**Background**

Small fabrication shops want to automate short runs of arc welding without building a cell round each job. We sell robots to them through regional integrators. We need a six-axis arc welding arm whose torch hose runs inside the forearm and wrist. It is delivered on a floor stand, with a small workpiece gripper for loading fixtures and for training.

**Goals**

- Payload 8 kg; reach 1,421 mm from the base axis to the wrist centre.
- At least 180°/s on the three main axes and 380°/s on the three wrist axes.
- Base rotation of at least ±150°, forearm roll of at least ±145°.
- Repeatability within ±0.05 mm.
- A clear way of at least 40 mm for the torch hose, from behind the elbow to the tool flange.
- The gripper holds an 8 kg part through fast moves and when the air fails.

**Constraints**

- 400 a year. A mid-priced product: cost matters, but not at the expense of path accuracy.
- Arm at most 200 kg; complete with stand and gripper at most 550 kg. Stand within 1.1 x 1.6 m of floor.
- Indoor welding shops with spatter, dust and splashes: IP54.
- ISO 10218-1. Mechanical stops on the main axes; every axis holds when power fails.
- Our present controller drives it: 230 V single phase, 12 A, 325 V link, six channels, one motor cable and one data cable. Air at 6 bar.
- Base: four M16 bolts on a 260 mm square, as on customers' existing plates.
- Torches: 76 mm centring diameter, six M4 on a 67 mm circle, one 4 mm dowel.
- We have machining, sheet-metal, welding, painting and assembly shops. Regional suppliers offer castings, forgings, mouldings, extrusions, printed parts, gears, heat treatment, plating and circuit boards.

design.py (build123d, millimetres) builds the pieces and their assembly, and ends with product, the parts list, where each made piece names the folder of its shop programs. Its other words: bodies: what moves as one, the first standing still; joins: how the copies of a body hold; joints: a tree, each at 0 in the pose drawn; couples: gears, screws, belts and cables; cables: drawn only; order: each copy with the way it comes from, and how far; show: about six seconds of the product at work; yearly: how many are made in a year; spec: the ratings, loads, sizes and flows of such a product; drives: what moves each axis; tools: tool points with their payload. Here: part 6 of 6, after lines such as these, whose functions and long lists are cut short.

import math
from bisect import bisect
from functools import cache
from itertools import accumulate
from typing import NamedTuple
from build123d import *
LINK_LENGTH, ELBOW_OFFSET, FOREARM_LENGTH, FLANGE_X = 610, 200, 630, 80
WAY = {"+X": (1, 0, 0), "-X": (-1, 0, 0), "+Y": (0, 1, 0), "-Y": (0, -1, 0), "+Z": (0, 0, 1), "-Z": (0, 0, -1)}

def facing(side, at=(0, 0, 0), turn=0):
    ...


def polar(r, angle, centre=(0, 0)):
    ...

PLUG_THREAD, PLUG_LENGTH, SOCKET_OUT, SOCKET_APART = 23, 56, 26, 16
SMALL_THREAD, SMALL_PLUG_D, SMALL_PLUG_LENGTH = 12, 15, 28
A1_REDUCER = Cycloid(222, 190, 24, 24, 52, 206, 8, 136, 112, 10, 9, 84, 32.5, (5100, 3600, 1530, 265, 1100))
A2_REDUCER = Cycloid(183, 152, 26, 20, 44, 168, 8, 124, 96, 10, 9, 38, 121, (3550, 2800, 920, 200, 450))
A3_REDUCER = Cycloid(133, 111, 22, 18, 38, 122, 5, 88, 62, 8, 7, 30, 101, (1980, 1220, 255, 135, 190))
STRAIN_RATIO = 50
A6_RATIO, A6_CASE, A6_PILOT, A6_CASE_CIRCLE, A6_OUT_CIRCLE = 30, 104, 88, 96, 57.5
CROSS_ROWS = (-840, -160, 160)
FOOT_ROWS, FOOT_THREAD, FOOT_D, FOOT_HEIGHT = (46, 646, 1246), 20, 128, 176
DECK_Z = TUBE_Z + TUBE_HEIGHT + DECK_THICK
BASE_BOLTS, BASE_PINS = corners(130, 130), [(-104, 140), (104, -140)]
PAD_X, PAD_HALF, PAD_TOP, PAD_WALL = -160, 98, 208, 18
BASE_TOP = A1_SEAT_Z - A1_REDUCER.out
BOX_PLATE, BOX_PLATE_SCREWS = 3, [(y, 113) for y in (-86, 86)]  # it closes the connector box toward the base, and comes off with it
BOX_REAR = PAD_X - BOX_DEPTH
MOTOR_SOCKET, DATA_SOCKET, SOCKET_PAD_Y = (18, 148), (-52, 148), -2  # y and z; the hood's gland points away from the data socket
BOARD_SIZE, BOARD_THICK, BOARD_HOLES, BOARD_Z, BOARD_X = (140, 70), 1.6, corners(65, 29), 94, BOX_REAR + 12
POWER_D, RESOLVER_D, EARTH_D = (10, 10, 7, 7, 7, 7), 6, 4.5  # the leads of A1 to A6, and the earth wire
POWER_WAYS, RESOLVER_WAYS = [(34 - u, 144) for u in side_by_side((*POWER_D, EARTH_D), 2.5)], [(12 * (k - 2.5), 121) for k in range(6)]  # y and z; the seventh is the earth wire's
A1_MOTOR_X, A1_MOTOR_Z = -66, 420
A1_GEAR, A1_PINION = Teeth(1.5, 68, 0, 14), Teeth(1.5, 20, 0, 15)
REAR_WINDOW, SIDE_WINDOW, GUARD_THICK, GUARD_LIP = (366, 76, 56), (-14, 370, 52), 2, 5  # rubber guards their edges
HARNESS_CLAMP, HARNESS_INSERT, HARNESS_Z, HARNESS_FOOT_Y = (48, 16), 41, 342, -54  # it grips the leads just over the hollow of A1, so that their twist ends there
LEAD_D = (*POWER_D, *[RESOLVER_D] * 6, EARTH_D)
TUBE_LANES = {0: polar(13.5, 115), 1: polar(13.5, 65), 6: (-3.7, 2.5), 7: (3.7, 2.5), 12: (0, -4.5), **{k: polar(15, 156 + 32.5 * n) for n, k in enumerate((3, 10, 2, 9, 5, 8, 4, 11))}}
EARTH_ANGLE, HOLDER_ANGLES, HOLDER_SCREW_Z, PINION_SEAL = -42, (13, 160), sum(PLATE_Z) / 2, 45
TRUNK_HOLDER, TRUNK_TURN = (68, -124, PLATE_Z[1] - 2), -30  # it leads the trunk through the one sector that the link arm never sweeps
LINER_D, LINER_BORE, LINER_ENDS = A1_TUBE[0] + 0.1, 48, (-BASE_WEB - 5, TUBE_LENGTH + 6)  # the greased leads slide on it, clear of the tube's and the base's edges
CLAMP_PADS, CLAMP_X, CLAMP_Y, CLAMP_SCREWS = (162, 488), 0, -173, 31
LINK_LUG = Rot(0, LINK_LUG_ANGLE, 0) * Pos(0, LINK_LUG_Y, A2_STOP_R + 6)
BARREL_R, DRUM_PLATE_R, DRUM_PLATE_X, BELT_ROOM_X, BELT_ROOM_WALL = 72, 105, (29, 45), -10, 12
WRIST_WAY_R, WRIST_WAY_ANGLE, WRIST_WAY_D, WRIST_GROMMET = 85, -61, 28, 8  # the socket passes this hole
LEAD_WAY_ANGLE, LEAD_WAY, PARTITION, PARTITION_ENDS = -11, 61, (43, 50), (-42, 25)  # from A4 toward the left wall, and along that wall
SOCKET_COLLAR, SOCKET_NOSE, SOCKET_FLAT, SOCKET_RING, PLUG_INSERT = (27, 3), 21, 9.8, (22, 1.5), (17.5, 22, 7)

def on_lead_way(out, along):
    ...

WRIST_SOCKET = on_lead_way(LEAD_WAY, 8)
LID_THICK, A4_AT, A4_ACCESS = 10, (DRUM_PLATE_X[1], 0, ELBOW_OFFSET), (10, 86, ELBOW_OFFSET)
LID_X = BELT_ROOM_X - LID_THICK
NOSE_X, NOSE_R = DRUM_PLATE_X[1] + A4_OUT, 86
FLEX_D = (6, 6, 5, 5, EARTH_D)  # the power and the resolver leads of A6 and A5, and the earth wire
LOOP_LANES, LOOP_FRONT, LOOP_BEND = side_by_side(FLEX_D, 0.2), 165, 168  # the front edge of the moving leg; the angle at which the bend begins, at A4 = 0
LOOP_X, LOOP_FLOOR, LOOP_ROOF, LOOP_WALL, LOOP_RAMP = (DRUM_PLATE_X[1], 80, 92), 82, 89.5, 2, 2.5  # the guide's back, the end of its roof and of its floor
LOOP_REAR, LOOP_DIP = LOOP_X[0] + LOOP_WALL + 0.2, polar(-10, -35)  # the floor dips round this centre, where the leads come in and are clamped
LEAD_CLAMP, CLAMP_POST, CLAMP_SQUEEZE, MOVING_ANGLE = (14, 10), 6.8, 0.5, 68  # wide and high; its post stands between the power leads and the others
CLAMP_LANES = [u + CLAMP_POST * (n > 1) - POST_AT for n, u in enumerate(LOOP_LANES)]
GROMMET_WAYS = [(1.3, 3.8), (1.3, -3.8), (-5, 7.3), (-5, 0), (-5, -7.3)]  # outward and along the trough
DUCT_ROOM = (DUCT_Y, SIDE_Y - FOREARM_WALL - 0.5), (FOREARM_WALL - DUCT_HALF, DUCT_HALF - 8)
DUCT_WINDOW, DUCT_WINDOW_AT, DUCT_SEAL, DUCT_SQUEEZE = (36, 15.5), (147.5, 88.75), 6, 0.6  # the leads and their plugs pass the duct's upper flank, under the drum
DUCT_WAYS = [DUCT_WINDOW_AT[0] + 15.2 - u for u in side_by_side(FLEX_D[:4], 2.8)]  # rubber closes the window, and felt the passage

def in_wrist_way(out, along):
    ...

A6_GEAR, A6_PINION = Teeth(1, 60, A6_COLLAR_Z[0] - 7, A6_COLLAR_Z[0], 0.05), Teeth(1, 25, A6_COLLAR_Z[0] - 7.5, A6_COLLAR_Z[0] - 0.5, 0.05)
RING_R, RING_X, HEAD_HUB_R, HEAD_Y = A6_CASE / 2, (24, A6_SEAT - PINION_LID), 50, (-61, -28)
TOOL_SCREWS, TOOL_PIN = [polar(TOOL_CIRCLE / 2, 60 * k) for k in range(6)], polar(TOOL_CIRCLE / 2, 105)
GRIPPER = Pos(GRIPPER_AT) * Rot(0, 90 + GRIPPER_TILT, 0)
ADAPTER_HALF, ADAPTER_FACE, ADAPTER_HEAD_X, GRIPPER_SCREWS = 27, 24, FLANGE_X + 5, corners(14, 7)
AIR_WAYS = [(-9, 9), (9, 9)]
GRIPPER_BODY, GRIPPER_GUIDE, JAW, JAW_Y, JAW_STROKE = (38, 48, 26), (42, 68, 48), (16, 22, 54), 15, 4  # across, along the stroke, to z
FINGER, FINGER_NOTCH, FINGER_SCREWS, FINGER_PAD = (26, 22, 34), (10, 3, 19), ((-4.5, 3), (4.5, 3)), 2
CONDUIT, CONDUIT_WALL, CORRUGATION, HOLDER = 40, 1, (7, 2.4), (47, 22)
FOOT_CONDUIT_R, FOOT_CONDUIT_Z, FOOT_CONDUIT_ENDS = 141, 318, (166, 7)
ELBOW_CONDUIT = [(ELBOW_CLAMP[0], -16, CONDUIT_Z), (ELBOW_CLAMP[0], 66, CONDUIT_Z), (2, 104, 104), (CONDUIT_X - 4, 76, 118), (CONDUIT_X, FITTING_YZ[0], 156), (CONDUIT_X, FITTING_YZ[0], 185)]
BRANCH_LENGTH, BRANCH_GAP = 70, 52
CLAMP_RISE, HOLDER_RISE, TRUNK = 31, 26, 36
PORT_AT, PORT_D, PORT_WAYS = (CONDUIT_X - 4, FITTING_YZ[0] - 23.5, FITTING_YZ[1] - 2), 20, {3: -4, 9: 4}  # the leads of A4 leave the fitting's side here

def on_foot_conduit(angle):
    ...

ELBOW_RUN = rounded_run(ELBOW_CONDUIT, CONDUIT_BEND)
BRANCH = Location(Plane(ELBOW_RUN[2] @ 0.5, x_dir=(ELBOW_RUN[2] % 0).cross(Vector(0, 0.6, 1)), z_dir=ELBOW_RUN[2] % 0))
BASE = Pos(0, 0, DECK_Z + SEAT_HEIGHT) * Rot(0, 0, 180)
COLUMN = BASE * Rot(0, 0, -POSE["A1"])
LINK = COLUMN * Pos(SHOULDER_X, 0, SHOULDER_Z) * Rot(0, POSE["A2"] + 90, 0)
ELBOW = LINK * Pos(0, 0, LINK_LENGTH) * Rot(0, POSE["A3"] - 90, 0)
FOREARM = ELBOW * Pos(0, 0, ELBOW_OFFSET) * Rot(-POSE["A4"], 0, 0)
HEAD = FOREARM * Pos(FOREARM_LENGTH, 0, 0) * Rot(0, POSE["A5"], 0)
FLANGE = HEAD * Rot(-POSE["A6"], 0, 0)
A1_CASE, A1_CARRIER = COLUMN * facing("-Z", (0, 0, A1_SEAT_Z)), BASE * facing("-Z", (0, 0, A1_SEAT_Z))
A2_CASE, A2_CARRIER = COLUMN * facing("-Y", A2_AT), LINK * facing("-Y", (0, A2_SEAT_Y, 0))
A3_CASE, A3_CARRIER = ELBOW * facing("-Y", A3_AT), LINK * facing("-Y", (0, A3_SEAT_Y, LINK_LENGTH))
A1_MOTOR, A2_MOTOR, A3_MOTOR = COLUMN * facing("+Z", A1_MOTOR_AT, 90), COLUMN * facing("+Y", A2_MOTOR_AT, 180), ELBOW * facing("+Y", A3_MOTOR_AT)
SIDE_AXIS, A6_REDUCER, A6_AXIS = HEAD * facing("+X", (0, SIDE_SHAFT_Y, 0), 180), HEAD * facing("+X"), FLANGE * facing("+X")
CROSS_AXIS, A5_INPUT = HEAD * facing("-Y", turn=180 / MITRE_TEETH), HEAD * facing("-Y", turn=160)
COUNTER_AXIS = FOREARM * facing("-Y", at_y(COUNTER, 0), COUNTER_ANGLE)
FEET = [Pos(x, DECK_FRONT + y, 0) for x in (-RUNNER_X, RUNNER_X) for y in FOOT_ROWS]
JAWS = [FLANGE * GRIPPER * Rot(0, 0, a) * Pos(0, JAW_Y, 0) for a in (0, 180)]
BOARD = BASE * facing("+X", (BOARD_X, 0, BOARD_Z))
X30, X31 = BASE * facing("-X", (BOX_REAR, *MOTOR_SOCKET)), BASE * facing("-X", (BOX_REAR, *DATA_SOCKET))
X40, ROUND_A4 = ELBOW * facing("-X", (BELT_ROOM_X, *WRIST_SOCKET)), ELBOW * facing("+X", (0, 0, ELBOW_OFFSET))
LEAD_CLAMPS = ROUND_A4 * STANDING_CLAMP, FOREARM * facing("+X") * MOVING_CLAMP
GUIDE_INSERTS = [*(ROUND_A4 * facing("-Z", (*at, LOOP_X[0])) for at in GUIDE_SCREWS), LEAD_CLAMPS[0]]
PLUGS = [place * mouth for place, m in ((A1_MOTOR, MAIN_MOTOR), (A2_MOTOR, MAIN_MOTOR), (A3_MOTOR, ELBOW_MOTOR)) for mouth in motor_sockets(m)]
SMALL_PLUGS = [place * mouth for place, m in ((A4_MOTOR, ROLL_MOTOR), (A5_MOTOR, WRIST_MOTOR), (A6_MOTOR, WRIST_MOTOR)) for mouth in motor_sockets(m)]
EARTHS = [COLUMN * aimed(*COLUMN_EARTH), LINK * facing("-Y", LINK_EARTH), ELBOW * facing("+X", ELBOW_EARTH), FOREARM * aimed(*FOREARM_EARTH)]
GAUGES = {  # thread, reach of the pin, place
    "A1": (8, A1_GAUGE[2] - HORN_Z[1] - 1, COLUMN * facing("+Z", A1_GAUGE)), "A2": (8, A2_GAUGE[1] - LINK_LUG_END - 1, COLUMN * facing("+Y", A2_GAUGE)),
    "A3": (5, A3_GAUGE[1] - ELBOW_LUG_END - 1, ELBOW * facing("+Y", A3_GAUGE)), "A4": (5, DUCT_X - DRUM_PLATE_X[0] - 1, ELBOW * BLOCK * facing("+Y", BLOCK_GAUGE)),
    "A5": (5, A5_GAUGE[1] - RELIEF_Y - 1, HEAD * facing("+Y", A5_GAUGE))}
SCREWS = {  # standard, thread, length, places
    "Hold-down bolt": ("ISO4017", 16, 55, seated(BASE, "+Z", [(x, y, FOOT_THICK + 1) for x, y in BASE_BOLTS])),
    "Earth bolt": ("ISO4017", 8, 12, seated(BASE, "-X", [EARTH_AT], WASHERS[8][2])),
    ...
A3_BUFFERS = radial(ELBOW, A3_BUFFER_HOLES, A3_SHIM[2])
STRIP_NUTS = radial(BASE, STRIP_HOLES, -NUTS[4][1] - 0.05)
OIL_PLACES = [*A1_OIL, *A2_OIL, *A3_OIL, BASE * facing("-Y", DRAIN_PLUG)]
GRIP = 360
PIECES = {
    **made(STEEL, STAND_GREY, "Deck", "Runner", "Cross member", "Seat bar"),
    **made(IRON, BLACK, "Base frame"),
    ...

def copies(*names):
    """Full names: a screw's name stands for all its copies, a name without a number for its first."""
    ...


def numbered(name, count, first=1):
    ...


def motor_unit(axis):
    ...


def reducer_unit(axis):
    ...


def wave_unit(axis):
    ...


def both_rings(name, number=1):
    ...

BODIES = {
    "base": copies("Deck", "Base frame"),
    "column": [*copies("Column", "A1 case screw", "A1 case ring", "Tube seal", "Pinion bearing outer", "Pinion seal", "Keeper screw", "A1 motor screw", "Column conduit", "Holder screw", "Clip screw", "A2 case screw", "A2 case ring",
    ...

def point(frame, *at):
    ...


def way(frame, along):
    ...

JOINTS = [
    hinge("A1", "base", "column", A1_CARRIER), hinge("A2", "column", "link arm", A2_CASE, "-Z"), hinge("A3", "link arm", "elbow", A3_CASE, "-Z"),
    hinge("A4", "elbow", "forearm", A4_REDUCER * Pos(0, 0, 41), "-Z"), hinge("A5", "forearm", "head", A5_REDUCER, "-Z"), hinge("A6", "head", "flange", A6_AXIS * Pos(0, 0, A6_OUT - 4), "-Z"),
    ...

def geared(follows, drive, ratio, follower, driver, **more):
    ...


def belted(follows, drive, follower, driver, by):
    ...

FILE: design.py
COUPLES = [
    geared("A1 input", "A1", A1_REDUCER.ratio, "A1 eccentric shaft", "A1 reducer carrier", unit=True),
    geared("A1 rotor", "A1 input", -A1_GEAR.count / A1_PINION.count, "A1 pinion", "Centre gear"),
    geared("A2 rotor", "A2", -A2_REDUCER.ratio, "A2 eccentric shaft", "A2 reducer carrier", unit=True),
    geared("A3 rotor", "A3", A3_REDUCER.ratio, "A3 eccentric shaft", "A3 reducer carrier", unit=True),
    geared("A4 input", "A4", -STRAIN_RATIO, "A4 wave generator", "A4 flexspline", unit=True),
    belted("A4 rotor", "A4 input", "A4 motor pulley", "A4 pulley", "A4 belt"),
    geared("A5 input", "A5", -STRAIN_RATIO, "A5 wave generator", "A5 flexspline", unit=True),
    belted("A5 countershaft", "A5 input", "Small pulley-3", "A5 pulley", "A5 belt"),
    belted("A5 rotor", "A5 countershaft", "Small pulley-1", "Small pulley-2", "A5 motor belt"),
    geared("A6 input", "A6", -A6_RATIO, "A6 wave generator", "A6 flexspline", unit=True),
    geared("A6 side shaft", "A6 input", -A6_GEAR.count / A6_PINION.count, "Side shaft", "Gear shaft"),
    geared("A6 cross shaft", "A6 side shaft", -1, "Mitre gear-1", "Mitre gear-2"),
    belted("A6 rotor", "A6 cross shaft", "A6 motor pulley", "Small pulley-4", "A6 belt")]  # the belt also takes up the turn of A5, which the controller adds

# Rated torque: the motor's, times the ratio, times the efficiency, and no more than the gearing bears.
#   A1 6.4 x 110.5 x 0.8 = 566    A2 6.4 x 121 x 0.8 = 620    A3 3.2 x 101 x 0.8 = 259    A4 1.27 x 80 x 0.7 = 71    A5 0.48 x 72.2 x 0.7 = 24    A6 0.48 x 54 x 0.65 = 17
# The belt, the mitres and the spur gears of A6 run ahead of its reducer: they carry 0.45 N m and 31 N at most, and their play is 1.2 minutes of arc at the flange.
DRIVES = [*({"joint": axis, "by": copies(f"{axis} motor stator", f"{axis} motor rotor"), "rated": rated, "peak": peak, "speed": speed, "brake": True, **({"with": "A5"} if axis == "A6" else {})}
            for axis, rated, peak, speed in (("A1", 490, 1200, 220), ("A2", 600, 1500, 210), ("A3", 245, 600, 270), ("A4", 50, 80, 430), ("A5", 24, 56, 430), ("A6", 11, 20, 628))),
          *({"joint": name, "by": ["Gripper body-1", f"Gripper jaw-{k}"], "rated": GRIP, "peak": GRIP, "speed": 100} for k, name in ((1, "left jaw"), (2, "right jaw")))]

JOINS = [  # the stand is MAG welded
    *([name, "Deck-1", "weld"] for name in numbered("Runner", 3) + numbered("Seat bar", 2)),
    *([f"Cross member-{k + 1}", runner, "weld"] for k in range(2 * len(CROSS_ROWS)) for runner in ("Runner-2", f"Runner-{1 + 2 * (k % 2)}")),
    *([f"Weld nut-{k + 1}", f"Runner-{1 + 2 * (k // len(FOOT_ROWS))}", "weld"] for k in range(len(FEET))),
    *([*copies(a, b), "clamp"] for a, b in (("Brush strip", "Cable cover"), ("Rear grommet", "Column"), ("Side grommet", "Column"),
                                            ("Rim holder-1", "Column conduit"), ("Rim holder-2", "Column conduit"), ("Shelf holder", "Front conduit"),
                                            ("Conduit branch", "Front conduit"), ("Conduit branch", "Rear conduit"), ("Cable tie", "Conduit branch"), ("Conduit fitting", "Rear conduit"),
                                            ("Motor socket", "Motor hood"))),
    ["Guide tube-1", "Belt room lid-1", "snap"],
    *([f"Finger pad-{k}", f"Finger-{k}", "glue"] for k in (1, 2)),
    ["Pinion bearing inner-1", "A1 pinion-1", "press"],  # a light push fit, js5, so that the pinion comes out with its motor
    *([*copies(a, b), "press"] for a, b in (
        ("Locating pin-1", "Seat bar-2"), ("Locating pin-2", "Seat bar-1"), *((f"{axis} dowel", f"{axis} reducer carrier") for axis in ("A1", "A2", "A3")), ("Tool dowel", "Tool flange"),
        ("Tube seal", "Column"), ("Pinion seal", "Column"), ("Pinion bearing outer", "Column"), ("Input seal-1", "Column"), ("Input seal-2", "Elbow housing"),
        ("Link cap-1", "Link arm"), ("Link cap-2", "Link arm"), ("Wrist grommet", "Elbow housing"), ("Port grommet", "Conduit fitting"), ("Head cap", "Wrist head"), ("Flange seal", "Wrist head"),
        ("Tube liner", "Cable tube"), ("Duct seal", "Forearm"), ("Passage seal", "Forearm"),
        ("End bearing outer", "Eccentric bush"), ("Small bearing outer-1", "Eccentric bush"), ("Small bearing outer-2", "A5 wave generator"),
        ("Gear bearing outer-1", "A5 flexspline"), ("Gear bearing outer-2", "Wrist head"), ("Gear bearing outer-3", "Wrist head"),
        *((name, "Loop guide") for name in numbered("Guide insert", len(GUIDE_INSERTS))),
        *((name, "Gripper adapter") for name in numbered("Insert", len(GRIPPER_SCREWS)) + numbered("Compression limiter", len(TOOL_SCREWS)))))]


def put(names, frame, side, travel, **more):
    return {"put": copies(*names) if isinstance(names, list) else copies(names), "from": way(frame, side), "travel": travel, **more}


def first(names):
    return {"put": copies(*names) if isinstance(names, list) else copies(names)}


def group(name, *steps):
    return {"group": name, "steps": [step for entry in steps for step in (entry if isinstance(entry, list) else [entry])]}


def fit(name, frame, side, travel):
    return {"put": ["@" + name], "from": way(frame, side), "travel": travel}


def drive_in(*names):
    """Screws, each along its own axis; those that point the same way go in one step."""
    steps = {}
    for name in copies(*names):
        _, _, length, places = SCREWS[name.rpartition("-")[0]]
        steps.setdefault((*way(places[int(name.rpartition("-")[2]) - 1], "+Z"), length), []).append(name)
    return [{"put": some, "from": list(key[:3]), "travel": key[3] + 25} for key, some in steps.items()]


def laid_on(name):
    # an endless belt is slipped over its pulleys while it is slack, and then tensioned
    return {"put": copies(name), "in_place": "wound"}


def threaded(name):
    return {"put": copies(name), "in_place": "threaded"}


def reducer_group(axis, case, *more):
    return group(f"{axis} reducer", first(reducer_unit(axis)), {"put": copies(f"{axis} case ring"), "in_place": "opened"}, put(f"{axis} dowel", case, "+Z", 30), *more)


def motor_group(axis, number, shaft, motor):
    return group(f"{axis} drive", first(motor_unit(axis)), put(shaft, motor, "-Z", 60), drive_in(f"Shaft set screw-{number}"))


def gauged(axis):
    _, reach, place = GAUGES[axis]
    return put(f"{axis} gauge cartridge", place, "+Z", reach + 5)


def earthed(number):
    return [put(f"Bonding washer-{number}", EARTHS[number - 1], "+Z", 70), *drive_in(f"Earth screw-{number}")]


def plugged(number):
    return put(numbered("Small plug", 2, number), SMALL_PLUGS[number - 1], "+Z", 10)


# There are two harnesses, both made up on the bench, which meet at the wrist socket.
# The forearm's is laid first: its four plugs go in through the duct's window and on to their motors outside the belt room; the spare length then lies in the motor box.
# The arm's comes with its hoses and the conduit fitting on it, and is laid from the elbow down, before the clamps and the split grommets are closed round it.
# Its lower ends carry only crimp contacts or a board plug. They are drawn out of the base's window and through the box plate, and are latched in with the box open.
# Box, plate and cable entry are then closed, and go on the base as one; for service they draw off by 150 on the slack of the loose turn.
# With the conduit fitting unplugged the belt room lid comes off free of any lead, and the forearm comes off with its own harness.
WORLD = Location()
ORDER = [
    *(group(f"foot {k}", first([f"Foot pad-{k}", f"Foot stud-{k}"]), put(f"Foot lock nut-{k}", WORLD, "+Z", 100)) for k in range(1, len(FEET) + 1)),
    group("stand", first("Runner-2"), *(put(numbered("Cross member", 6)[k::2], WORLD, side, 100) for k, side in enumerate(("-X", "+X"))), put("Runner-1", WORLD, "-X", 100), put("Runner-3", WORLD, "+X", 100),
          put(numbered("Weld nut", 6), WORLD, "-Z", 40), put("Deck", WORLD, "+Z", 100), put(numbered("Seat bar", 2), WORLD, "+Z", 60),
          *(fit(f"foot {k}", WORLD, "-Z", 100) for k in range(1, len(FEET) + 1)), put(numbered("Locating pin", 2), WORLD, "+Z", 40)),
    {"put": ["@stand"]},
    group("base", first("Base frame"), put("Oil plug-7", OIL_PLACES[6], "+Z", 20), put("Drain ring", BASE, "+Z", 20), put("Cable cover", BASE, "+Z", 200), put("Brush strip", BASE, "+Z", 40), drive_in("Cable cover screw"),
          drive_in("Strip screw"), [put(f"Strip nut-{k}", place, "-Z", 10) for k, place in enumerate(STRIP_NUTS, 1)],
          put("Earth washer", BASE, "-X", 20), drive_in("Earth bolt")),
    group("cable tube", first("Cable tube"), put("Tube ring", BASE, "+Z", 130), put("Tube liner", BASE, "+Z", 150)),
    reducer_group("A1", A1_CASE, put("Centre gear", A1_CASE, "-Z", 30), drive_in("Centre gear screw")),
    group("column", first("Column"), put("Pinion seal", COLUMN, "-Z", 120), put(both_rings("Pinion"), COLUMN, "-Z", 120),
          put(numbered("Keeper washer", 2), COLUMN, "-Z", 120), drive_in("Keeper screw"), put("Tube seal", COLUMN, "-Z", 120), put("Input seal-1", COLUMN, "+Y", 80),
          fit("A1 reducer", COLUMN, "-Z", 100), drive_in("A1 case screw"), fit("cable tube", COLUMN, "-Z", 160), fit("base", COLUMN, "-Z", 160), drive_in("A1 carrier screw"),
          put("Cable tray", BASE, "-Z", 20), drive_in("Tray screw")),
    fit("column", WORLD, "+Z", 100), [{"put": [f"Hold-down {what}-{k}"], "path": [[0, 0, 70], [-x, -y, 0]]} for what in ("washer", "bolt") for k, (x, y) in enumerate(BASE_BOLTS, 1)],
    put("A1 buffer-1", COLUMN, "+Y", 20), put("A1 buffer-2", COLUMN, "-Y", 20), gauged("A1"), gauged("A2"), put("Trunk holder", COLUMN, "+Z", 20), earthed(1),
    [put(f"Rim holder-{k}", COLUMN * Rot(0, 0, angle), "+X", 40) for k, angle in enumerate(HOLDER_ANGLES, 1)], drive_in("Holder screw"),
    motor_group("A1", 1, "A1 pinion", A1_MOTOR), fit("A1 drive", A1_MOTOR, "+Z", 170), drive_in("A1 motor screw"),
    reducer_group("A2", A2_CASE), fit("A2 reducer", COLUMN, "-Y", 200), drive_in("A2 case screw"),
    group("link arm", first("Link arm"), put(numbered("Link cap", 2), LINK, "+Y", 30), put("A2 buffer-1", LINK * LINK_LUG, "+X", 20), put("A2 buffer-2", LINK * LINK_LUG, "-X", 20),
          put(numbered("Conduit clamp", 2), LINK, "-Y", 30), drive_in("Clamp screw")),
    fit("link arm", COLUMN, "-Y", 160), drive_in("A2 carrier screw"), earthed(2),
    group("A6 reducer", first(wave_unit("A6")), put("Gear shaft", HEAD, "-X", 30), drive_in("Collar screw")),

    # Each bearing is pressed by its outer ring; the shafts slide in afterwards, and the mitre gears' keys pass through the bearings.
    group("side shaft", first("Side shaft"), put("Mitre key-2", SIDE_AXIS, "+X", 10)), group("cross shaft", first("Cross shaft"), put("Mitre key-1", CROSS_AXIS, "+X", 10)),
    group("head", first("Wrist head"), put(both_rings("Gear", 3), HEAD, "-X", 100), put("Bearing spacer", HEAD, "-X", 100), put(both_rings("Gear", 2), HEAD, "-X", 90), fit("side shaft", HEAD, "+X", 70),
          put("Mitre gear-2", HEAD, "-X", 80), drive_in("Mitre screw"), put("Head cap", HEAD, "-X", 30), put("Flange seal", HEAD, "+X", 50), put("Pinion lid", HEAD, "+X", 20),
          fit("A6 reducer", HEAD, "+X", 50), drive_in("A6 case screw"), put("Tool flange", HEAD, "+X", 70), drive_in("Flange screw"), put("Tool dowel", HEAD, "+X", 20), gauged("A5")),
    # The A5 reducer comes as a set. Its output takes the cross shaft's bearing while the cup is still open to the anvil; wave generator and circular spline follow.
    group("A5 input", first("A5 wave generator"), put(both_rings("Small", 2), HEAD, "-Y", 20)),
    group("A5 reducer", first(["A5 flexspline", "A5 roller bearing"]), put(both_rings("Gear", 1), HEAD, "+Y", 30), fit("cross shaft", HEAD, "-Y", 60),
          put("Mitre gear-1", HEAD, "+Y", 30), drive_in("End screw"), fit("A5 input", HEAD, "-Y", 60), put("A5 circular spline", HEAD, "-Y", 60),
          put("A5 pulley", HEAD, "-Y", 50), drive_in("Pulley screw-6"), put("Cross shaft key", CROSS_AXIS, "+X", 10)),
    group("countershaft", first("Eccentric bush"), put(both_rings("End"), FOREARM, "-Y", 40), put("Countershaft", FOREARM, "-Y", 40), put(both_rings("Small", 1), FOREARM, "-Y", 50),
          put("Countershaft key", COUNTER_AXIS, "+X", 10)),
    group("A5 drive", first(motor_unit("A5")), put("Motor plate-1", FOREARM, "-Y", 40), drive_in("A5 motor screw"), put("Small pulley-1", FOREARM, "-Y", 30), drive_in("Pulley screw-1"), plugged(3)),
    group("A6 drive", first(motor_unit("A6")), put("Motor plate-2", FOREARM, "-Y", 40), drive_in("A6 motor screw"), put("A6 motor pulley", FOREARM, "-Y", 30), drive_in("Pulley screw-5"), plugged(5)),
    group("loop guide", first("Loop guide"), [put(f"Guide insert-{k}", place, "+Z", 20) for k, place in enumerate(GUIDE_INSERTS, 1)],
          put("Lead clamp-1", LEAD_CLAMPS[0], "+Z", 30), drive_in("Lead clamp screw-1")),
    group("forearm", first("Forearm"), drive_in("Blanking screw"), put("Passage seal", FOREARM, "-X", 200), put("Duct seal", FOREARM, "+Z", 70), earthed(4),
          fit("countershaft", FOREARM, "+Y", 90), put("Bearing cap", FOREARM, "+Y", 20), drive_in("Cap screw"),
          put("Small pulley-2", FOREARM, "-Y", 50), drive_in("Pulley screw-2"), put("Small pulley-3", FOREARM, "-Y", 40), drive_in("Pulley screw-3"),
          fit("A5 reducer", FOREARM, "-Y", 80), drive_in("A5 case screw"), put("Small pulley-4", FOREARM, "-Y", 30), drive_in("Pulley screw-4"), fit("head", FOREARM, "+Y", 60), drive_in("Head screw"),
          fit("A5 drive", FOREARM, "-Y", 200), fit("A6 drive", FOREARM, "-Y", 190), drive_in("Plate screw"), laid_on("A5 motor belt"), laid_on("A5 belt"), laid_on("A6 belt"),
          put("Cover gasket", FOREARM, "-Y", 50), put("Belt cover", FOREARM, "-Y", 50), drive_in("Belt cover screw"),
          put(wave_unit("A4"), FOREARM, "-X", 80), drive_in("A4 output screw"), fit("loop guide", FOREARM, "-X", 110),
          put("Lead clamp-2", LEAD_CLAMPS[1], "+Z", 30), drive_in("Lead clamp screw-2"),
          put("Lower drum shell", FOREARM, "-Z", 110), put(numbered("Drum tie", 2), FOREARM, "-X", 30), put("Upper drum shell", FOREARM, "+Z", 110), drive_in("Drum screw", "Tie screw")),
    reducer_group("A3", A3_CASE),
    group("elbow", first("Elbow housing"), [put(f"{name}-{k}", place, "+Z", 20) for k, place in enumerate(A3_BUFFERS, 1) for name in ("Buffer shim", "A3 buffer")],
          put("Input seal-2", ELBOW, "+Y", 90), fit("A3 reducer", ELBOW, "-Y", 120), drive_in("A3 case screw"), put("Conduit bracket", ELBOW, "+X", 40), drive_in("Bracket screw"),
          earthed(3), gauged("A3")),
    fit("elbow", ELBOW, "+Y", 100), drive_in("A3 carrier screw"), fit("forearm", ELBOW, "+X", 140), drive_in("A4 case screw", "Guide screw"), put("Wrist grommet", ELBOW, "-X", 60),
    put("Gauge block", ELBOW, "+Y", 20), drive_in("Block screw"), gauged("A4"), put("A4 pulley", ELBOW, "-X", 60), drive_in("A4 pulley screw", "Access screw"),
    # With the lid off, the belt hangs on the motor's pulley as the mount is offered, is laid over the large pulley, and is tensioned by sliding the motor.
    group("A4 drive", first(motor_unit("A4")), put("A4 motor mount", ELBOW, "+X", 40), put(numbered("A4 motor washer", 4), ELBOW, "-X", 110), drive_in("A4 motor screw"),
          put("A4 motor pulley", ELBOW, "+X", 30), drive_in("A4 motor pulley screw"), plugged(1)),
    fit("A4 drive", ELBOW, "-X", 60), laid_on("A4 belt"), drive_in("Mount screw"),
    put("Wrist socket", ELBOW, "-X", 20), put("Socket ring", ELBOW, "-X", 20),
    group("lid", first("Belt room lid"), put("Guide tube", ELBOW, "+X", 30)), fit("lid", ELBOW, "-X", 360), drive_in("Lid screw"),
    group("fitting", first(["Conduit fitting", "Wrist plug"]), put("Port grommet", ELBOW, "-Y", 15)),
    put("Shelf holder", ELBOW, "+Z", 10), fit("fitting", ELBOW, "-X", 40), drive_in("Shelf screw", "Fitting screw"),
    motor_group("A2", 2, "A2 input shaft", A2_MOTOR), fit("A2 drive", A2_MOTOR, "+Z", 220), drive_in("A2 motor screw"),
    motor_group("A3", 3, "A3 input shaft", A3_MOTOR), fit("A3 drive", A3_MOTOR, "+Z", 130), drive_in("A3 motor screw"),
    [put(f"Motor plug-{k}", plug, "+Z", 14) for k, plug in enumerate(PLUGS[:4], 1)],
    [{"put": [f"Motor plug-{k}"], "path": [way(plug, (0, 0, 10)), way(A3_MOTOR, (45, 0, 0)), way(A3_MOTOR, (0, 0, 160))]} for k, plug in enumerate(PLUGS[4:], 5)],
    [put(f"Oil plug-{k}", plug, "+Z", 20) for k, plug in enumerate(OIL_PLACES[:6], 1)],  # A1 to A3 are filled with oil; the wrist's gears are greased for life
    threaded("Front conduit"), {"put": ["Conduit branch-1"], "path": [way(ELBOW * BRANCH, (0, 0, 12)), way(ELBOW, (0, 120, 60))]}, threaded("Rear conduit"), drive_in("Pinch screw"),
    {"put": ["Cable tie-1"], "in_place": "tied"}, threaded("Column conduit"), drive_in("Clip screw"),
    {"put": copies("Harness clamp", "Harness grommet"), "path": [way(COLUMN, move) for move in ((SIDE_WINDOW[0] / 2, 8, 0), (0, 0, SIDE_WINDOW[1] - HARNESS_Z), (SIDE_WINDOW[0] / 2, 0, 0), (0, 170, 0))]}, drive_in("Harness screw"),
    {"put": ["Rear grommet-1"], "in_place": "opened"}, {"put": ["Side grommet-1"], "in_place": "opened"},
    group("box", first("Connector box"), put("Data socket", BASE, "-X", 40), put("Data socket nut", BASE, "+X", 60), put("Motor socket", BASE, "-X", 40), drive_in("Socket screw"),
          put("Resolver board", BASE, "+X", 80), drive_in("Board screw"), put("Box gasket", BASE, "+X", 20), put("Box plate", BASE, "+X", 20), drive_in("Box plate screw"),
          put("Cable entry", BASE, "+X", 20), drive_in("Entry screw")),
    fit("box", BASE, "-X", 150), drive_in("Box screw"), put(["Motor hood", "Data plug"], BASE, "-X", 30),
    group("adapter", first("Gripper adapter"), put(numbered("Insert", len(GRIPPER_SCREWS)), FLANGE * GRIPPER, "+Z", 20),
          put(numbered("Compression limiter", len(TOOL_SCREWS)), FLANGE, "+X", 60)), fit("adapter", FLANGE, "+X", 30), drive_in("Adapter screw"),
    put(["Gripper body", *numbered("Gripper jaw", 2)], FLANGE * GRIPPER, "+Z", 30), drive_in("Gripper screw"),
    *(group(f"finger {k}", first(f"Finger-{k}"), put(f"Finger pad-{k}", jaw, "-Y", 10)) for k, jaw in enumerate(JAWS, 1)), [fit(f"finger {k}", FLANGE * GRIPPER, "+Z", 30) for k in (1, 2)], drive_in("Finger screw")]

# Electrics. The controller stands apart; its two cables plug into the connector box.
# Rails:  motor phases   controller's six-axis drive, 325 V link; peak 18 A (A1, A2), 10 A (A3), 5 A (A4), 2.5 A (A5, A6); by the motor socket
#         brakes         controller's brake output, 24 V 3 A for all six; by the motor socket; they close without power
#         logic          controller's 24 V 0.5 A supply; by the data socket to the resolver board, which makes 5 V and 3.3 V
# A1 to A6 motor and brake: drive channels 1 to 6; one screened torsion lead each from the motor socket, 4 x 1.5 (A1, A2) or 4 x 0.75 mm2 and a brake pair
# A1 to A6 resolver and winding sensor: inputs J1 to J6 of the resolver board; one screened lead of four twisted pairs each, its screen landed on the board's chassis copper
# A5 and A6 go through the wrist socket at the elbow; beyond it their leads are thin, screened drag-chain leads, 4 x 0.34 mm2 and a brake pair, or four twisted pairs
# Protection: the controller's 12 A fuse and the current limit of each drive channel; the winding sensors stop an overheated axis; the board has its own 0.5 A fuse.
# Earth: the fourth core of each power lead earths its motor. A wire of 4 mm2 with ring lugs bonds column, link arm, elbow and forearm to the motor socket's earth,
#        the socket's frame earths the box, and the earth bolt takes the base's own conductor.
# Stop buttons are on the controller and its pendant; they cut the drives and drop the brakes.
# Air: the gripper's 5/2 valve stands with the controller; its two 4 mm lines, 6 bar, come in over the deck, where they lie loose for the turn of A1.
#      The line that hangs under the forearm is coiled where it leaves the trunk: the coil pays out 250 as A4 winds the line round the beam, and draws it back.
# Slack: cable entry and harness clamp grip the leads, which lie between them in one loose turn on the tray: A1 twists 1.1 m of them, by 155 degrees a metre.
#        The trunk has a loop at A2 and at A3.
def stations(body, frame, *rows):
    return [[body, point(frame, *at), way(frame, tuple(Vector(WAY.get(along, along)).normalized()))] for at, along in rows]


def lane(route, u, v, side=(0.2, 0.3, 0.9)):
    """The same route, moved sideways within the bundle; u runs toward side at its start."""
    side, out = Vector(side), []
    for body, at, along in route:
        side = (side - Vector(along) * side.dot(Vector(along))).normalized()
        out.append([body, [round(c, 2) for c in Vector(at) + side * u + side.cross(Vector(along)) * v], along])
    return out


def eased(route):
    """A sharp turn between two stations gets a third, where two arcs would meet."""
    out = route[:1]
    for (body, at, along), after in zip(route, route[1:]):
        start, end, leave, arrive = Vector(at), Vector(after[1]), Vector(along), Vector(after[2])
        if body == after[0] and leave.get_angle(arrive) > 55:
            chord, spread = end - start, 2 - 2 * leave.dot(arrive)
            reach = (math.sqrt(chord.dot(leave + arrive) ** 2 + spread * chord.length ** 2) - chord.dot(leave + arrive)) / spread
            first, second = start + leave * reach, end - arrive * reach
            out += stations(body, WORLD, (tuple((first + second) / 2), tuple(second - first)))
        out.append(after)
    return out


def cable(d, *routes, finish="black rubber"):
    return {"d": d, "finish": finish, "through": [station for route in routes for station in route]}


def into_plug(body, number):
    return stations(body, PLUGS[number], ((0, 0, PLUG_LENGTH + 2), "-Z"), ((0, 0, 30.2), "-Z"))


def into_small_plug(body, number):
    return stations(body, SMALL_PLUGS[number], ((0, 0, SMALL_PLUG_LENGTH + 0.1), "-Z"))


def at_earth(number, along):
    """At the lug under an earth screw."""
    return stations(("column", "link arm", "elbow", "forearm")[number - 1], EARTHS[number - 1], ((0, 0, 6.1), along))


def round_a4(body, frame, *rows, turn=1):
    return stations(body, frame, *(((x, *polar(r, a)), (0, *polar(turn, a + 90))) for x, r, a in rows))


ON_A4, AIR_D = ELBOW * Pos(0, 0, ELBOW_OFFSET), 4
AIR_COIL, AIR_COIL_PLACE = (36, 6, 4), ELBOW * Location(Plane((104, -150, 152), x_dir=(0.4, -1, 0), z_dir=(1, 0.4, -0.1)))  # across, pitch and turns
ENTRY_WAYS = [*POWER_WAYS[:6], *RESOLVER_WAYS, POWER_WAYS[6]]
TRUNK_LANES = {**{k: polar(10.5, 90 * k) for k in range(2, 6)}, **{k: polar(10.5, 90 * k + 45) for k in range(8, 12)}, 12: polar(3, 0), 13: polar(3, 120), 14: polar(3, 240)}  # 13, 14: air
PLUG_LANES = {4: polar(6, -50), 5: polar(6, 30), 10: polar(6, 130), 11: polar(6, -150), 12: (0, 0)}
SOCKET_TAILS = [(BOX_REAR + 10.1, MOTOR_SOCKET[0] + 9 * (3 - k), MOTOR_SOCKET[1]) for k in range(7)]
BOARD_PLUGS = [(20 * (k - 2.5), 27) for k in range(6)]
BOARD_INLET = (-48, -25)
COIL_R, COIL_HEIGHTS = 96, (100, 74, 48, 30, 24, 24, 24, 24)
COIL = [*stations("base", BASE, *(((*polar(COIL_R, 125 - 45 * k), z), (*polar(1, 35 - 45 * k), (after - before) / 150))
                                  for k, (before, z, after) in enumerate(zip((126, *COIL_HEIGHTS), COIL_HEIGHTS, (*COIL_HEIGHTS[1:], 24)))),
                  ((-52, 68, 34), (0.92, 0.33, 0.2)), ((2, 50, 74), (0.3, -0.62, 0.72)), ((0, 0, 158), "+Z"), ((0, 0, BASE_TOP + LINER_ENDS[0]), "+Z")),
        *stations("column", COLUMN, *(((0, 0, HARNESS_Z + dz * HARNESS_CLAMP[1] / 2), "+Z") for dz in (-1, 1)))]
UNDER_SHOULDER = [*stations("column", COLUMN, (on_foot_conduit(FOOT_CONDUIT_ENDS[1]), (*polar(1, FOOT_CONDUIT_ENDS[1] - 90), 0)), ((123, -60, 316), (-0.55, -0.83, 0))),
                  *stations("column", COLUMN * facing("+Z", TRUNK_HOLDER, TRUNK_TURN), *(((0, dy * HOLDER[1] / 2, HOLDER_RISE), "-Y") for dy in (1, -1))),
                  *stations("column", COLUMN, ((36, -212, 329), (-0.12, -0.92, 0.37)), ((40, -282, 412), (0.2, -0.15, 1)), ((84, -240, 498), (0.5, 0.65, 0.6)))]
ALONG_LINK = stations("link arm", LINK, *(((CLAMP_X, CLAMP_Y - CLAMP_RISE, z + dz), "+Z") for z, dz in zip(CLAMP_PADS, (-14, 14))))
OVER_ELBOW = stations("elbow", ELBOW, ((30, -206, 25), (0.05, 0, 1)), ((96, -184, 106), (0.85, 0.5, 0.2)), ((140, -100, 78), (0, 0.88, -0.48)), (ELBOW_CONDUIT[0], "+Y"))
TRUNK_ROUTE = UNDER_SHOULDER + ALONG_LINK + OVER_ELBOW
ROUND_COLUMN = stations("column", COLUMN, ((-26, -23, 388), (-1, -1.1, 0.4)), ((A1_MOTOR_X, -40, 384), (-1, 0, -0.3)), ((-94, -29, 374), (-1, 0.8, -0.4)), ((-122, -15, 358), (-1, 0.4, -0.6)),
                        *((on_foot_conduit(a), (*polar(1, a - 90), 0)) for a in (FOOT_CONDUIT_ENDS[0] - 4, 130, 90, 50)))
ROUND_ELBOW = stations("elbow", ELBOW, *((tuple(edge @ 1), tuple(edge % 1)) for edge in ELBOW_RUN))
UP_THE_ARM = ROUND_COLUMN + TRUNK_ROUTE + ROUND_ELBOW
AT_HOLDER, AT_CLAMP, AT_MOUTH = len(ROUND_COLUMN) + 2, len(ROUND_COLUMN + UNDER_SHOULDER), len(ROUND_COLUMN + TRUNK_ROUTE) - 1


def from_base(k):
    """From the motor socket or the board, round the base and up through the hollow of A1 and the harness clamp."""
    start = stations("base", BOARD, ((*BOARD_PLUGS[k - 6], BOARD_THICK + 0.1), "+Z")) if 6 <= k < 12 else stations("base", BASE, (SOCKET_TAILS[min(k, 6)], (1, -0.4, 0)))
    entry = stations("base", BASE, *(((PAD_X + dx, *ENTRY_WAYS[k]), "+X") for dx in (-BOX_PLATE, PAD_WALL)))
    u, v = TUBE_LANES[k]
    return start + entry + lane(COIL[::-1], u, -v, way(COLUMN, "+X"))[::-1]


OUT_OF_COLUMN = {0: [((-14, 48, 382), (-0.1, 1, -0.1)), ((-37, 108, 420), (-0.3, 0, 1))], 1: [((-2, 52, 381), (-0.1, 1, -0.2))],
                 6: [((-23, 54, 383), (0, 1, -0.2)), ((-54, 106, 426), (-0.3, 0, 1))], 7: [((-8, 60, 388), (-0.1, 1, -0.2))]}


def to_main_motor(k):
    return from_base(k) + stations("column", COLUMN, *OUT_OF_COLUMN[k]) + into_plug("column", 2 * (k % 6) + (k > 5))


def in_trunk(k, first=0, last=None):
    """The bundle is pressed flat where it passes the pinion of A1."""
    u, v = TRUNK_LANES[k]
    route = lane(UP_THE_ARM, u, v)
    route[1:3] = lane(UP_THE_ARM[:3], 1.5 * u, 0.6 * v, WAY["+Z"])[1:]
    return route[first:last]


BRANCH_WAYS = [[((0, 2, -BRANCH_LENGTH / 2), "+Z")], [((3, 8, -BRANCH_LENGTH / 2), "+Z"), ((22, 9, -16), (1, 0.3, 0))]]


def to_elbow_motor(k):
    return from_base(k) + in_trunk(k, 0, AT_MOUTH + 2) + stations("elbow", ELBOW * BRANCH, *BRANCH_WAYS[k > 5]) + into_plug("elbow", 4 + (k > 5))


def to_roll_motor(k):
    (x, y, z), side = PORT_AT, PORT_WAYS[k]
    out = stations("elbow", ELBOW, *(((x + side, y + dy, z), "-Y") for dy in (6, 0)), ((-130, 8 - side, 186), "-X"), ((-186, -20 + side, 166), (0, -0.8, -0.6)))
    return from_base(k) + in_trunk(k, 0, -1) + out + into_small_plug("elbow", k > 5)


def into_wrist_plug(k):
    return stations("elbow", X40, ((*PLUG_LANES[k], LID_THICK + PLUG_INSERT[2] + 0.1), (-0.5, 1, -0.9)))


def to_wrist_plug(k):
    return from_base(k) + in_trunk(k, 0, -1) + into_wrist_plug(k)


BUNDLE_OUT = -2  # the middle of the grommet's ways
PAST_BELT = stations("elbow", ELBOW, ((BELT_ROOM_X + SOCKET_COLLAR[1] + 0.1, *WRIST_SOCKET), "+X"),
                     *(((14, *on_lead_way(*at)), (0, *polar(-1, LEAD_WAY_ANGLE + 90))) for at in ((LEAD_WAY, -13), (LEAD_WAY - 5, -41))),
                     *(((x, *in_wrist_way(BUNDLE_OUT, 0)), "+X") for x in (DRUM_PLATE_X[1] - WRIST_GROMMET, DRUM_PLATE_X[1])))
INTO_TROUGH = [((69, 94, -45, 0.3), (56, 95, -20, -0.3)), ((73, 96, -49, 0.5), (63, 94, -18, -0.5)), ((67, 89, -42, 0.2), (69, 88.6, -20, 0)),
               ((71, 88.6, -45, 0.3), (74, 89, -19, 0.1)), ((74, 88.5, -48, 0.4), (78, 89, -19, 0.1))]  # x, radius and angle about the dip's centre, drift along x


def in_lead_clamp(body, number, n):
    return stations(body, LEAD_CLAMPS[number], *(((CLAMP_LANES[n], way * LEAD_CLAMP[0] / 2, FLEX_D[n] / 2), "-Y") for way in (1, -1)))


def on_rolling_bend(n, turn):
    """It climbs the guide's ramp, from the trough to the forearm's nose."""
    rear, front = LOOP_REAR + LOOP_LANES[n], LOOP_FRONT - LOOP_LANES[n]
    x, run = polar((front - rear) / 2, 180 - turn, ((rear + front) / 2, 0))
    r = LOOP_FLOOR + FLEX_D[n] / 2 + (NOSE_R - LOOP_FLOOR) * min(max((x - LOOP_X[1] + 6) / (NOSE_X - LOOP_X[1] - 6), 0), 1)
    return Vector(x, *polar(r, LOOP_BEND + math.degrees(run / NOSE_R)))


def through_drum(n):
    """From the wrist socket behind the partition and through the grommet, then in its lane of the loop."""
    d, (out, along) = FLEX_D[n], GROMMET_WAYS[n]
    belt_room = eased(lane(PAST_BELT[::-1], out - BUNDLE_OUT, -along, way(ELBOW, (0, *polar(1, WRIST_WAY_ANGLE))))[::-1])
    dip = stations("elbow", ON_A4, *(((x, *polar(r, a, LOOP_DIP)), (drift, *polar(1, a + 90))) for x, r, a, drift in INTO_TROUGH[n]))
    standing = round_a4("elbow", ON_A4, *((LOOP_REAR + LOOP_LANES[n], LOOP_FLOOR + d / 2, a) for a in range(LOOP_BEND - 120, LOOP_BEND + 1, 30)))
    bend = [stations("elbow" if turn < 90 else "forearm", FOREARM, (tuple(on_rolling_bend(n, turn)), tuple(on_rolling_bend(n, turn + 5) - on_rolling_bend(n, turn - 5))))[0] for turn in range(30, 180, 30)]
    moving = round_a4("forearm", FOREARM, *((LOOP_FRONT - LOOP_LANES[n], NOSE_R + d / 2, a) for a in range(LOOP_BEND, MOVING_ANGLE + 30, -30)), turn=-1)
    return belt_room + dip + in_lead_clamp("elbow", 0, n) + standing + bend + moving + in_lead_clamp("forearm", 1, n)


def to_wrist_motor(n):
    """Through the duct, and in a spare turn over the guide tube to its plug."""
    x, top, plug = DUCT_WAYS[n], DUCT_ROOM[1][1], (2, 0, 3, 1)[n]
    duct = stations("forearm", FOREARM, *(((x, DUCT_WINDOW_AT[1], top + dz), "-Z") for dz in (DUCT_SEAL, 0)), ((183, 93, top - (183 - x)), (1, 0.1, 0)))
    spare = stations("forearm", FOREARM, ((224 + 7 * n, 62, 20), (0, -1, 0.4)), ((219 + 7 * n, -8, 53), (0, -0.3, 1)), ((222 + 7 * n, 45, 91), (0.1, 1, -0.1)),
                     (((260, 80), (310, 102))[n % 2] + (72 - 15 * (n // 2),), (1, 0, -0.2)))
    return through_drum(n) + eased(duct + spare + into_small_plug("forearm", 2 + plug))


def link_earth_lead(side, run):
    """Between the trunk, just above its lower clamp, and the earth screw in the hub; run is 1 downward and -1 upward."""
    rows = (((26, -198, 200), (1, 0.3, 0)), ((46, -186, 150), (0, 0.1, -1)), ((22, -172, 60), (-0.3, 0.3, -1)), ((4, -130, 4), (0, 1, 0)))
    return stations("link arm", LINK, *(((side * x, y, z), (run * side * u, run * v, run * w)) for (x, y, z), (u, v, w) in rows[::run]))


def earth_wires():
    """From link to link; they cross the axes inside the trunk."""
    at_mouth = in_trunk(12, AT_MOUTH, AT_MOUTH + 1)[0]
    out_of_trunk = stations("elbow", ELBOW, ((112, -26, 50), (-0.8, 0.5, 0)))
    return [from_base(12) + in_trunk(12, 0, AT_HOLDER - 1) + at_earth(1, "-Z"),
            [["column", at_earth(1, "+Z")[0][1], way(COLUMN, "+Z")]] + in_trunk(12, AT_HOLDER, AT_CLAMP + 1) + link_earth_lead(1, 1) + at_earth(2, "-Z"),
            at_earth(2, "+Z") + link_earth_lead(-1, -1) + in_trunk(12, AT_CLAMP + 1, AT_MOUTH) + out_of_trunk + at_earth(3, "-Z"),
            at_earth(3, "+Z") + stations("elbow", ELBOW, ((106, -32, 46), (0.8, -0.6, 0.1))) + [at_mouth] + in_trunk(12, AT_MOUTH + 1, -1) + into_wrist_plug(12),
            through_drum(4) + [["forearm", at_earth(4, "+X")[0][1], way(FOREARM, (-0.8, *polar(0.6, -45)))]]]


def air_coil():
    across, pitch, turns = AIR_COIL
    return stations("elbow", AIR_COIL_PLACE, *(((*polar(across / 2, -a), pitch * a / 360), (*polar(math.pi * across, -a - 90), pitch)) for a in range(0, 360 * turns + 121, 60)))


def air_line(k):
    """From the valve's side of the deck up the trunk; the first hangs under the forearm, the second runs through it."""
    y, z = AIR_WAYS[1 - k]
    deck = stations("base", WORLD, *(((x - 12 * k, y + 12 * k * (y > 0), DECK_Z + AIR_D / 2), along) for x, y, along in ((-340, -480, "+Y"), (-410, -60, "+Y"), (-335, 40, "+X"))))
    hanging = deck + stations("column", COLUMN, ((230 - 75 * k, -115 - 10 * k, 40), "+Z"), ((118 - 30 * k, -205 + 20 * k, 255), (-0.3, -0.3, 1)))
    if k:
        arm = stations("elbow", ELBOW, ((30, -165, 140), (-0.4, 0.5, 0.8)), ((-60, -60, 215), (-0.6, 1, 0)), ((LID_X, 0, ELBOW_OFFSET), "+X"), ((300, 0, ELBOW_OFFSET), "+X"))
    else:
        arm = air_coil() + stations("elbow", ELBOW, ((184, -108, 128), (1, 0.4, -0.15))) + stations("forearm", FOREARM, ((350, -44, -86), (1, 0.32, 0.02)), ((460, -15, -76), (1, 0.18, 0.22)), ((560, 0, -46), (1, 0.12, 0.4)))
    wrist = stations("head", HEAD, ((RING_X[0], y, z), "+X")) + stations("flange", FLANGE, ((FLANGE_X, y, z), "+X"), ((126, y, z), "+X"), ((152, 1.4 * y, z - 4), (0.1, 0, -1)))
    return hanging + in_trunk(13 + k, AT_HOLDER + 3, AT_MOUTH - 2) + arm + wrist + stations("flange", FLANGE * GRIPPER, ((-GRIPPER_BODY[0] / 2 - 8.1, math.copysign(16, y), 8), "+X"))


CABLES = [
    *(cable(LEAD_D[k], eased(route(k))) for k, route in enumerate(2 * (to_main_motor, to_main_motor, to_elbow_motor, to_roll_motor, to_wrist_plug, to_wrist_plug))),
    *(cable(FLEX_D[n], to_wrist_motor(n)) for n in range(4)),
    *(cable(EARTH_D, route) for route in earth_wires()),
    cable(5, stations("base", X31, ((0, 0, -16.1), "-Z")), stations("base", BOARD, ((*BOARD_INLET, BOARD_THICK + 0.1), "-Z"))),
    cable(TRUNK, TRUNK_ROUTE, finish="black plastic"),
    *(cable(AIR_D, air_line(k)) for k in range(2))]

ROBOT_GRAMS, STAND_GRAMS, TOOL_GRAMS = 179000, 310100, 700
product = {
    "name": "Six-axis hollow-wrist arc welding robot, 8 kg, 1421 mm, on its stand",
    "yearly": 400,
    "pieces": PIECES,
    "bodies": BODIES,
    "joins": JOINS,
    "joints": JOINTS,
    "couples": COUPLES,
    "drives": DRIVES,
    "tools": [{"on": "Tool flange-1", "at": point(FLANGE * GRIPPER, 0, 0, JAW[2] + FINGER[2] - 8), "payload_kg": 8}],  # between the fingertips
    "cables": CABLES,
    "order": group("all", *ORDER)["steps"],
    "show": [{"move": {"A1": 45, "A2": 55, "A3": -25, "A5": 45, "left jaw": JAW_STROKE, "right jaw": JAW_STROKE}, "seconds": 1.6},
             {"move": {"A1": 15, "A2": 62, "A3": -32, "A4": 40, "A6": 90, "left jaw": -2, "right jaw": -2}, "seconds": 1.4, "steady": True},
             {"move": {"A1": -25, "A2": 30, "A3": -45, "A4": -90, "A5": -50, "A6": -270}, "seconds": 1.7},
             {"move": {"A1": 0, "A2": 0, "A3": 0, "A4": 0, "A5": 0, "A6": 0, "left jaw": 0, "right jaw": 0}, "seconds": 1.5}],
    "spec": {"grams": ROBOT_GRAMS + STAND_GRAMS + TOOL_GRAMS, "ip": 54},  # motors, gear rooms, belt rooms and connector box are sealed; only the leads' loops lie open, in base and drum
}
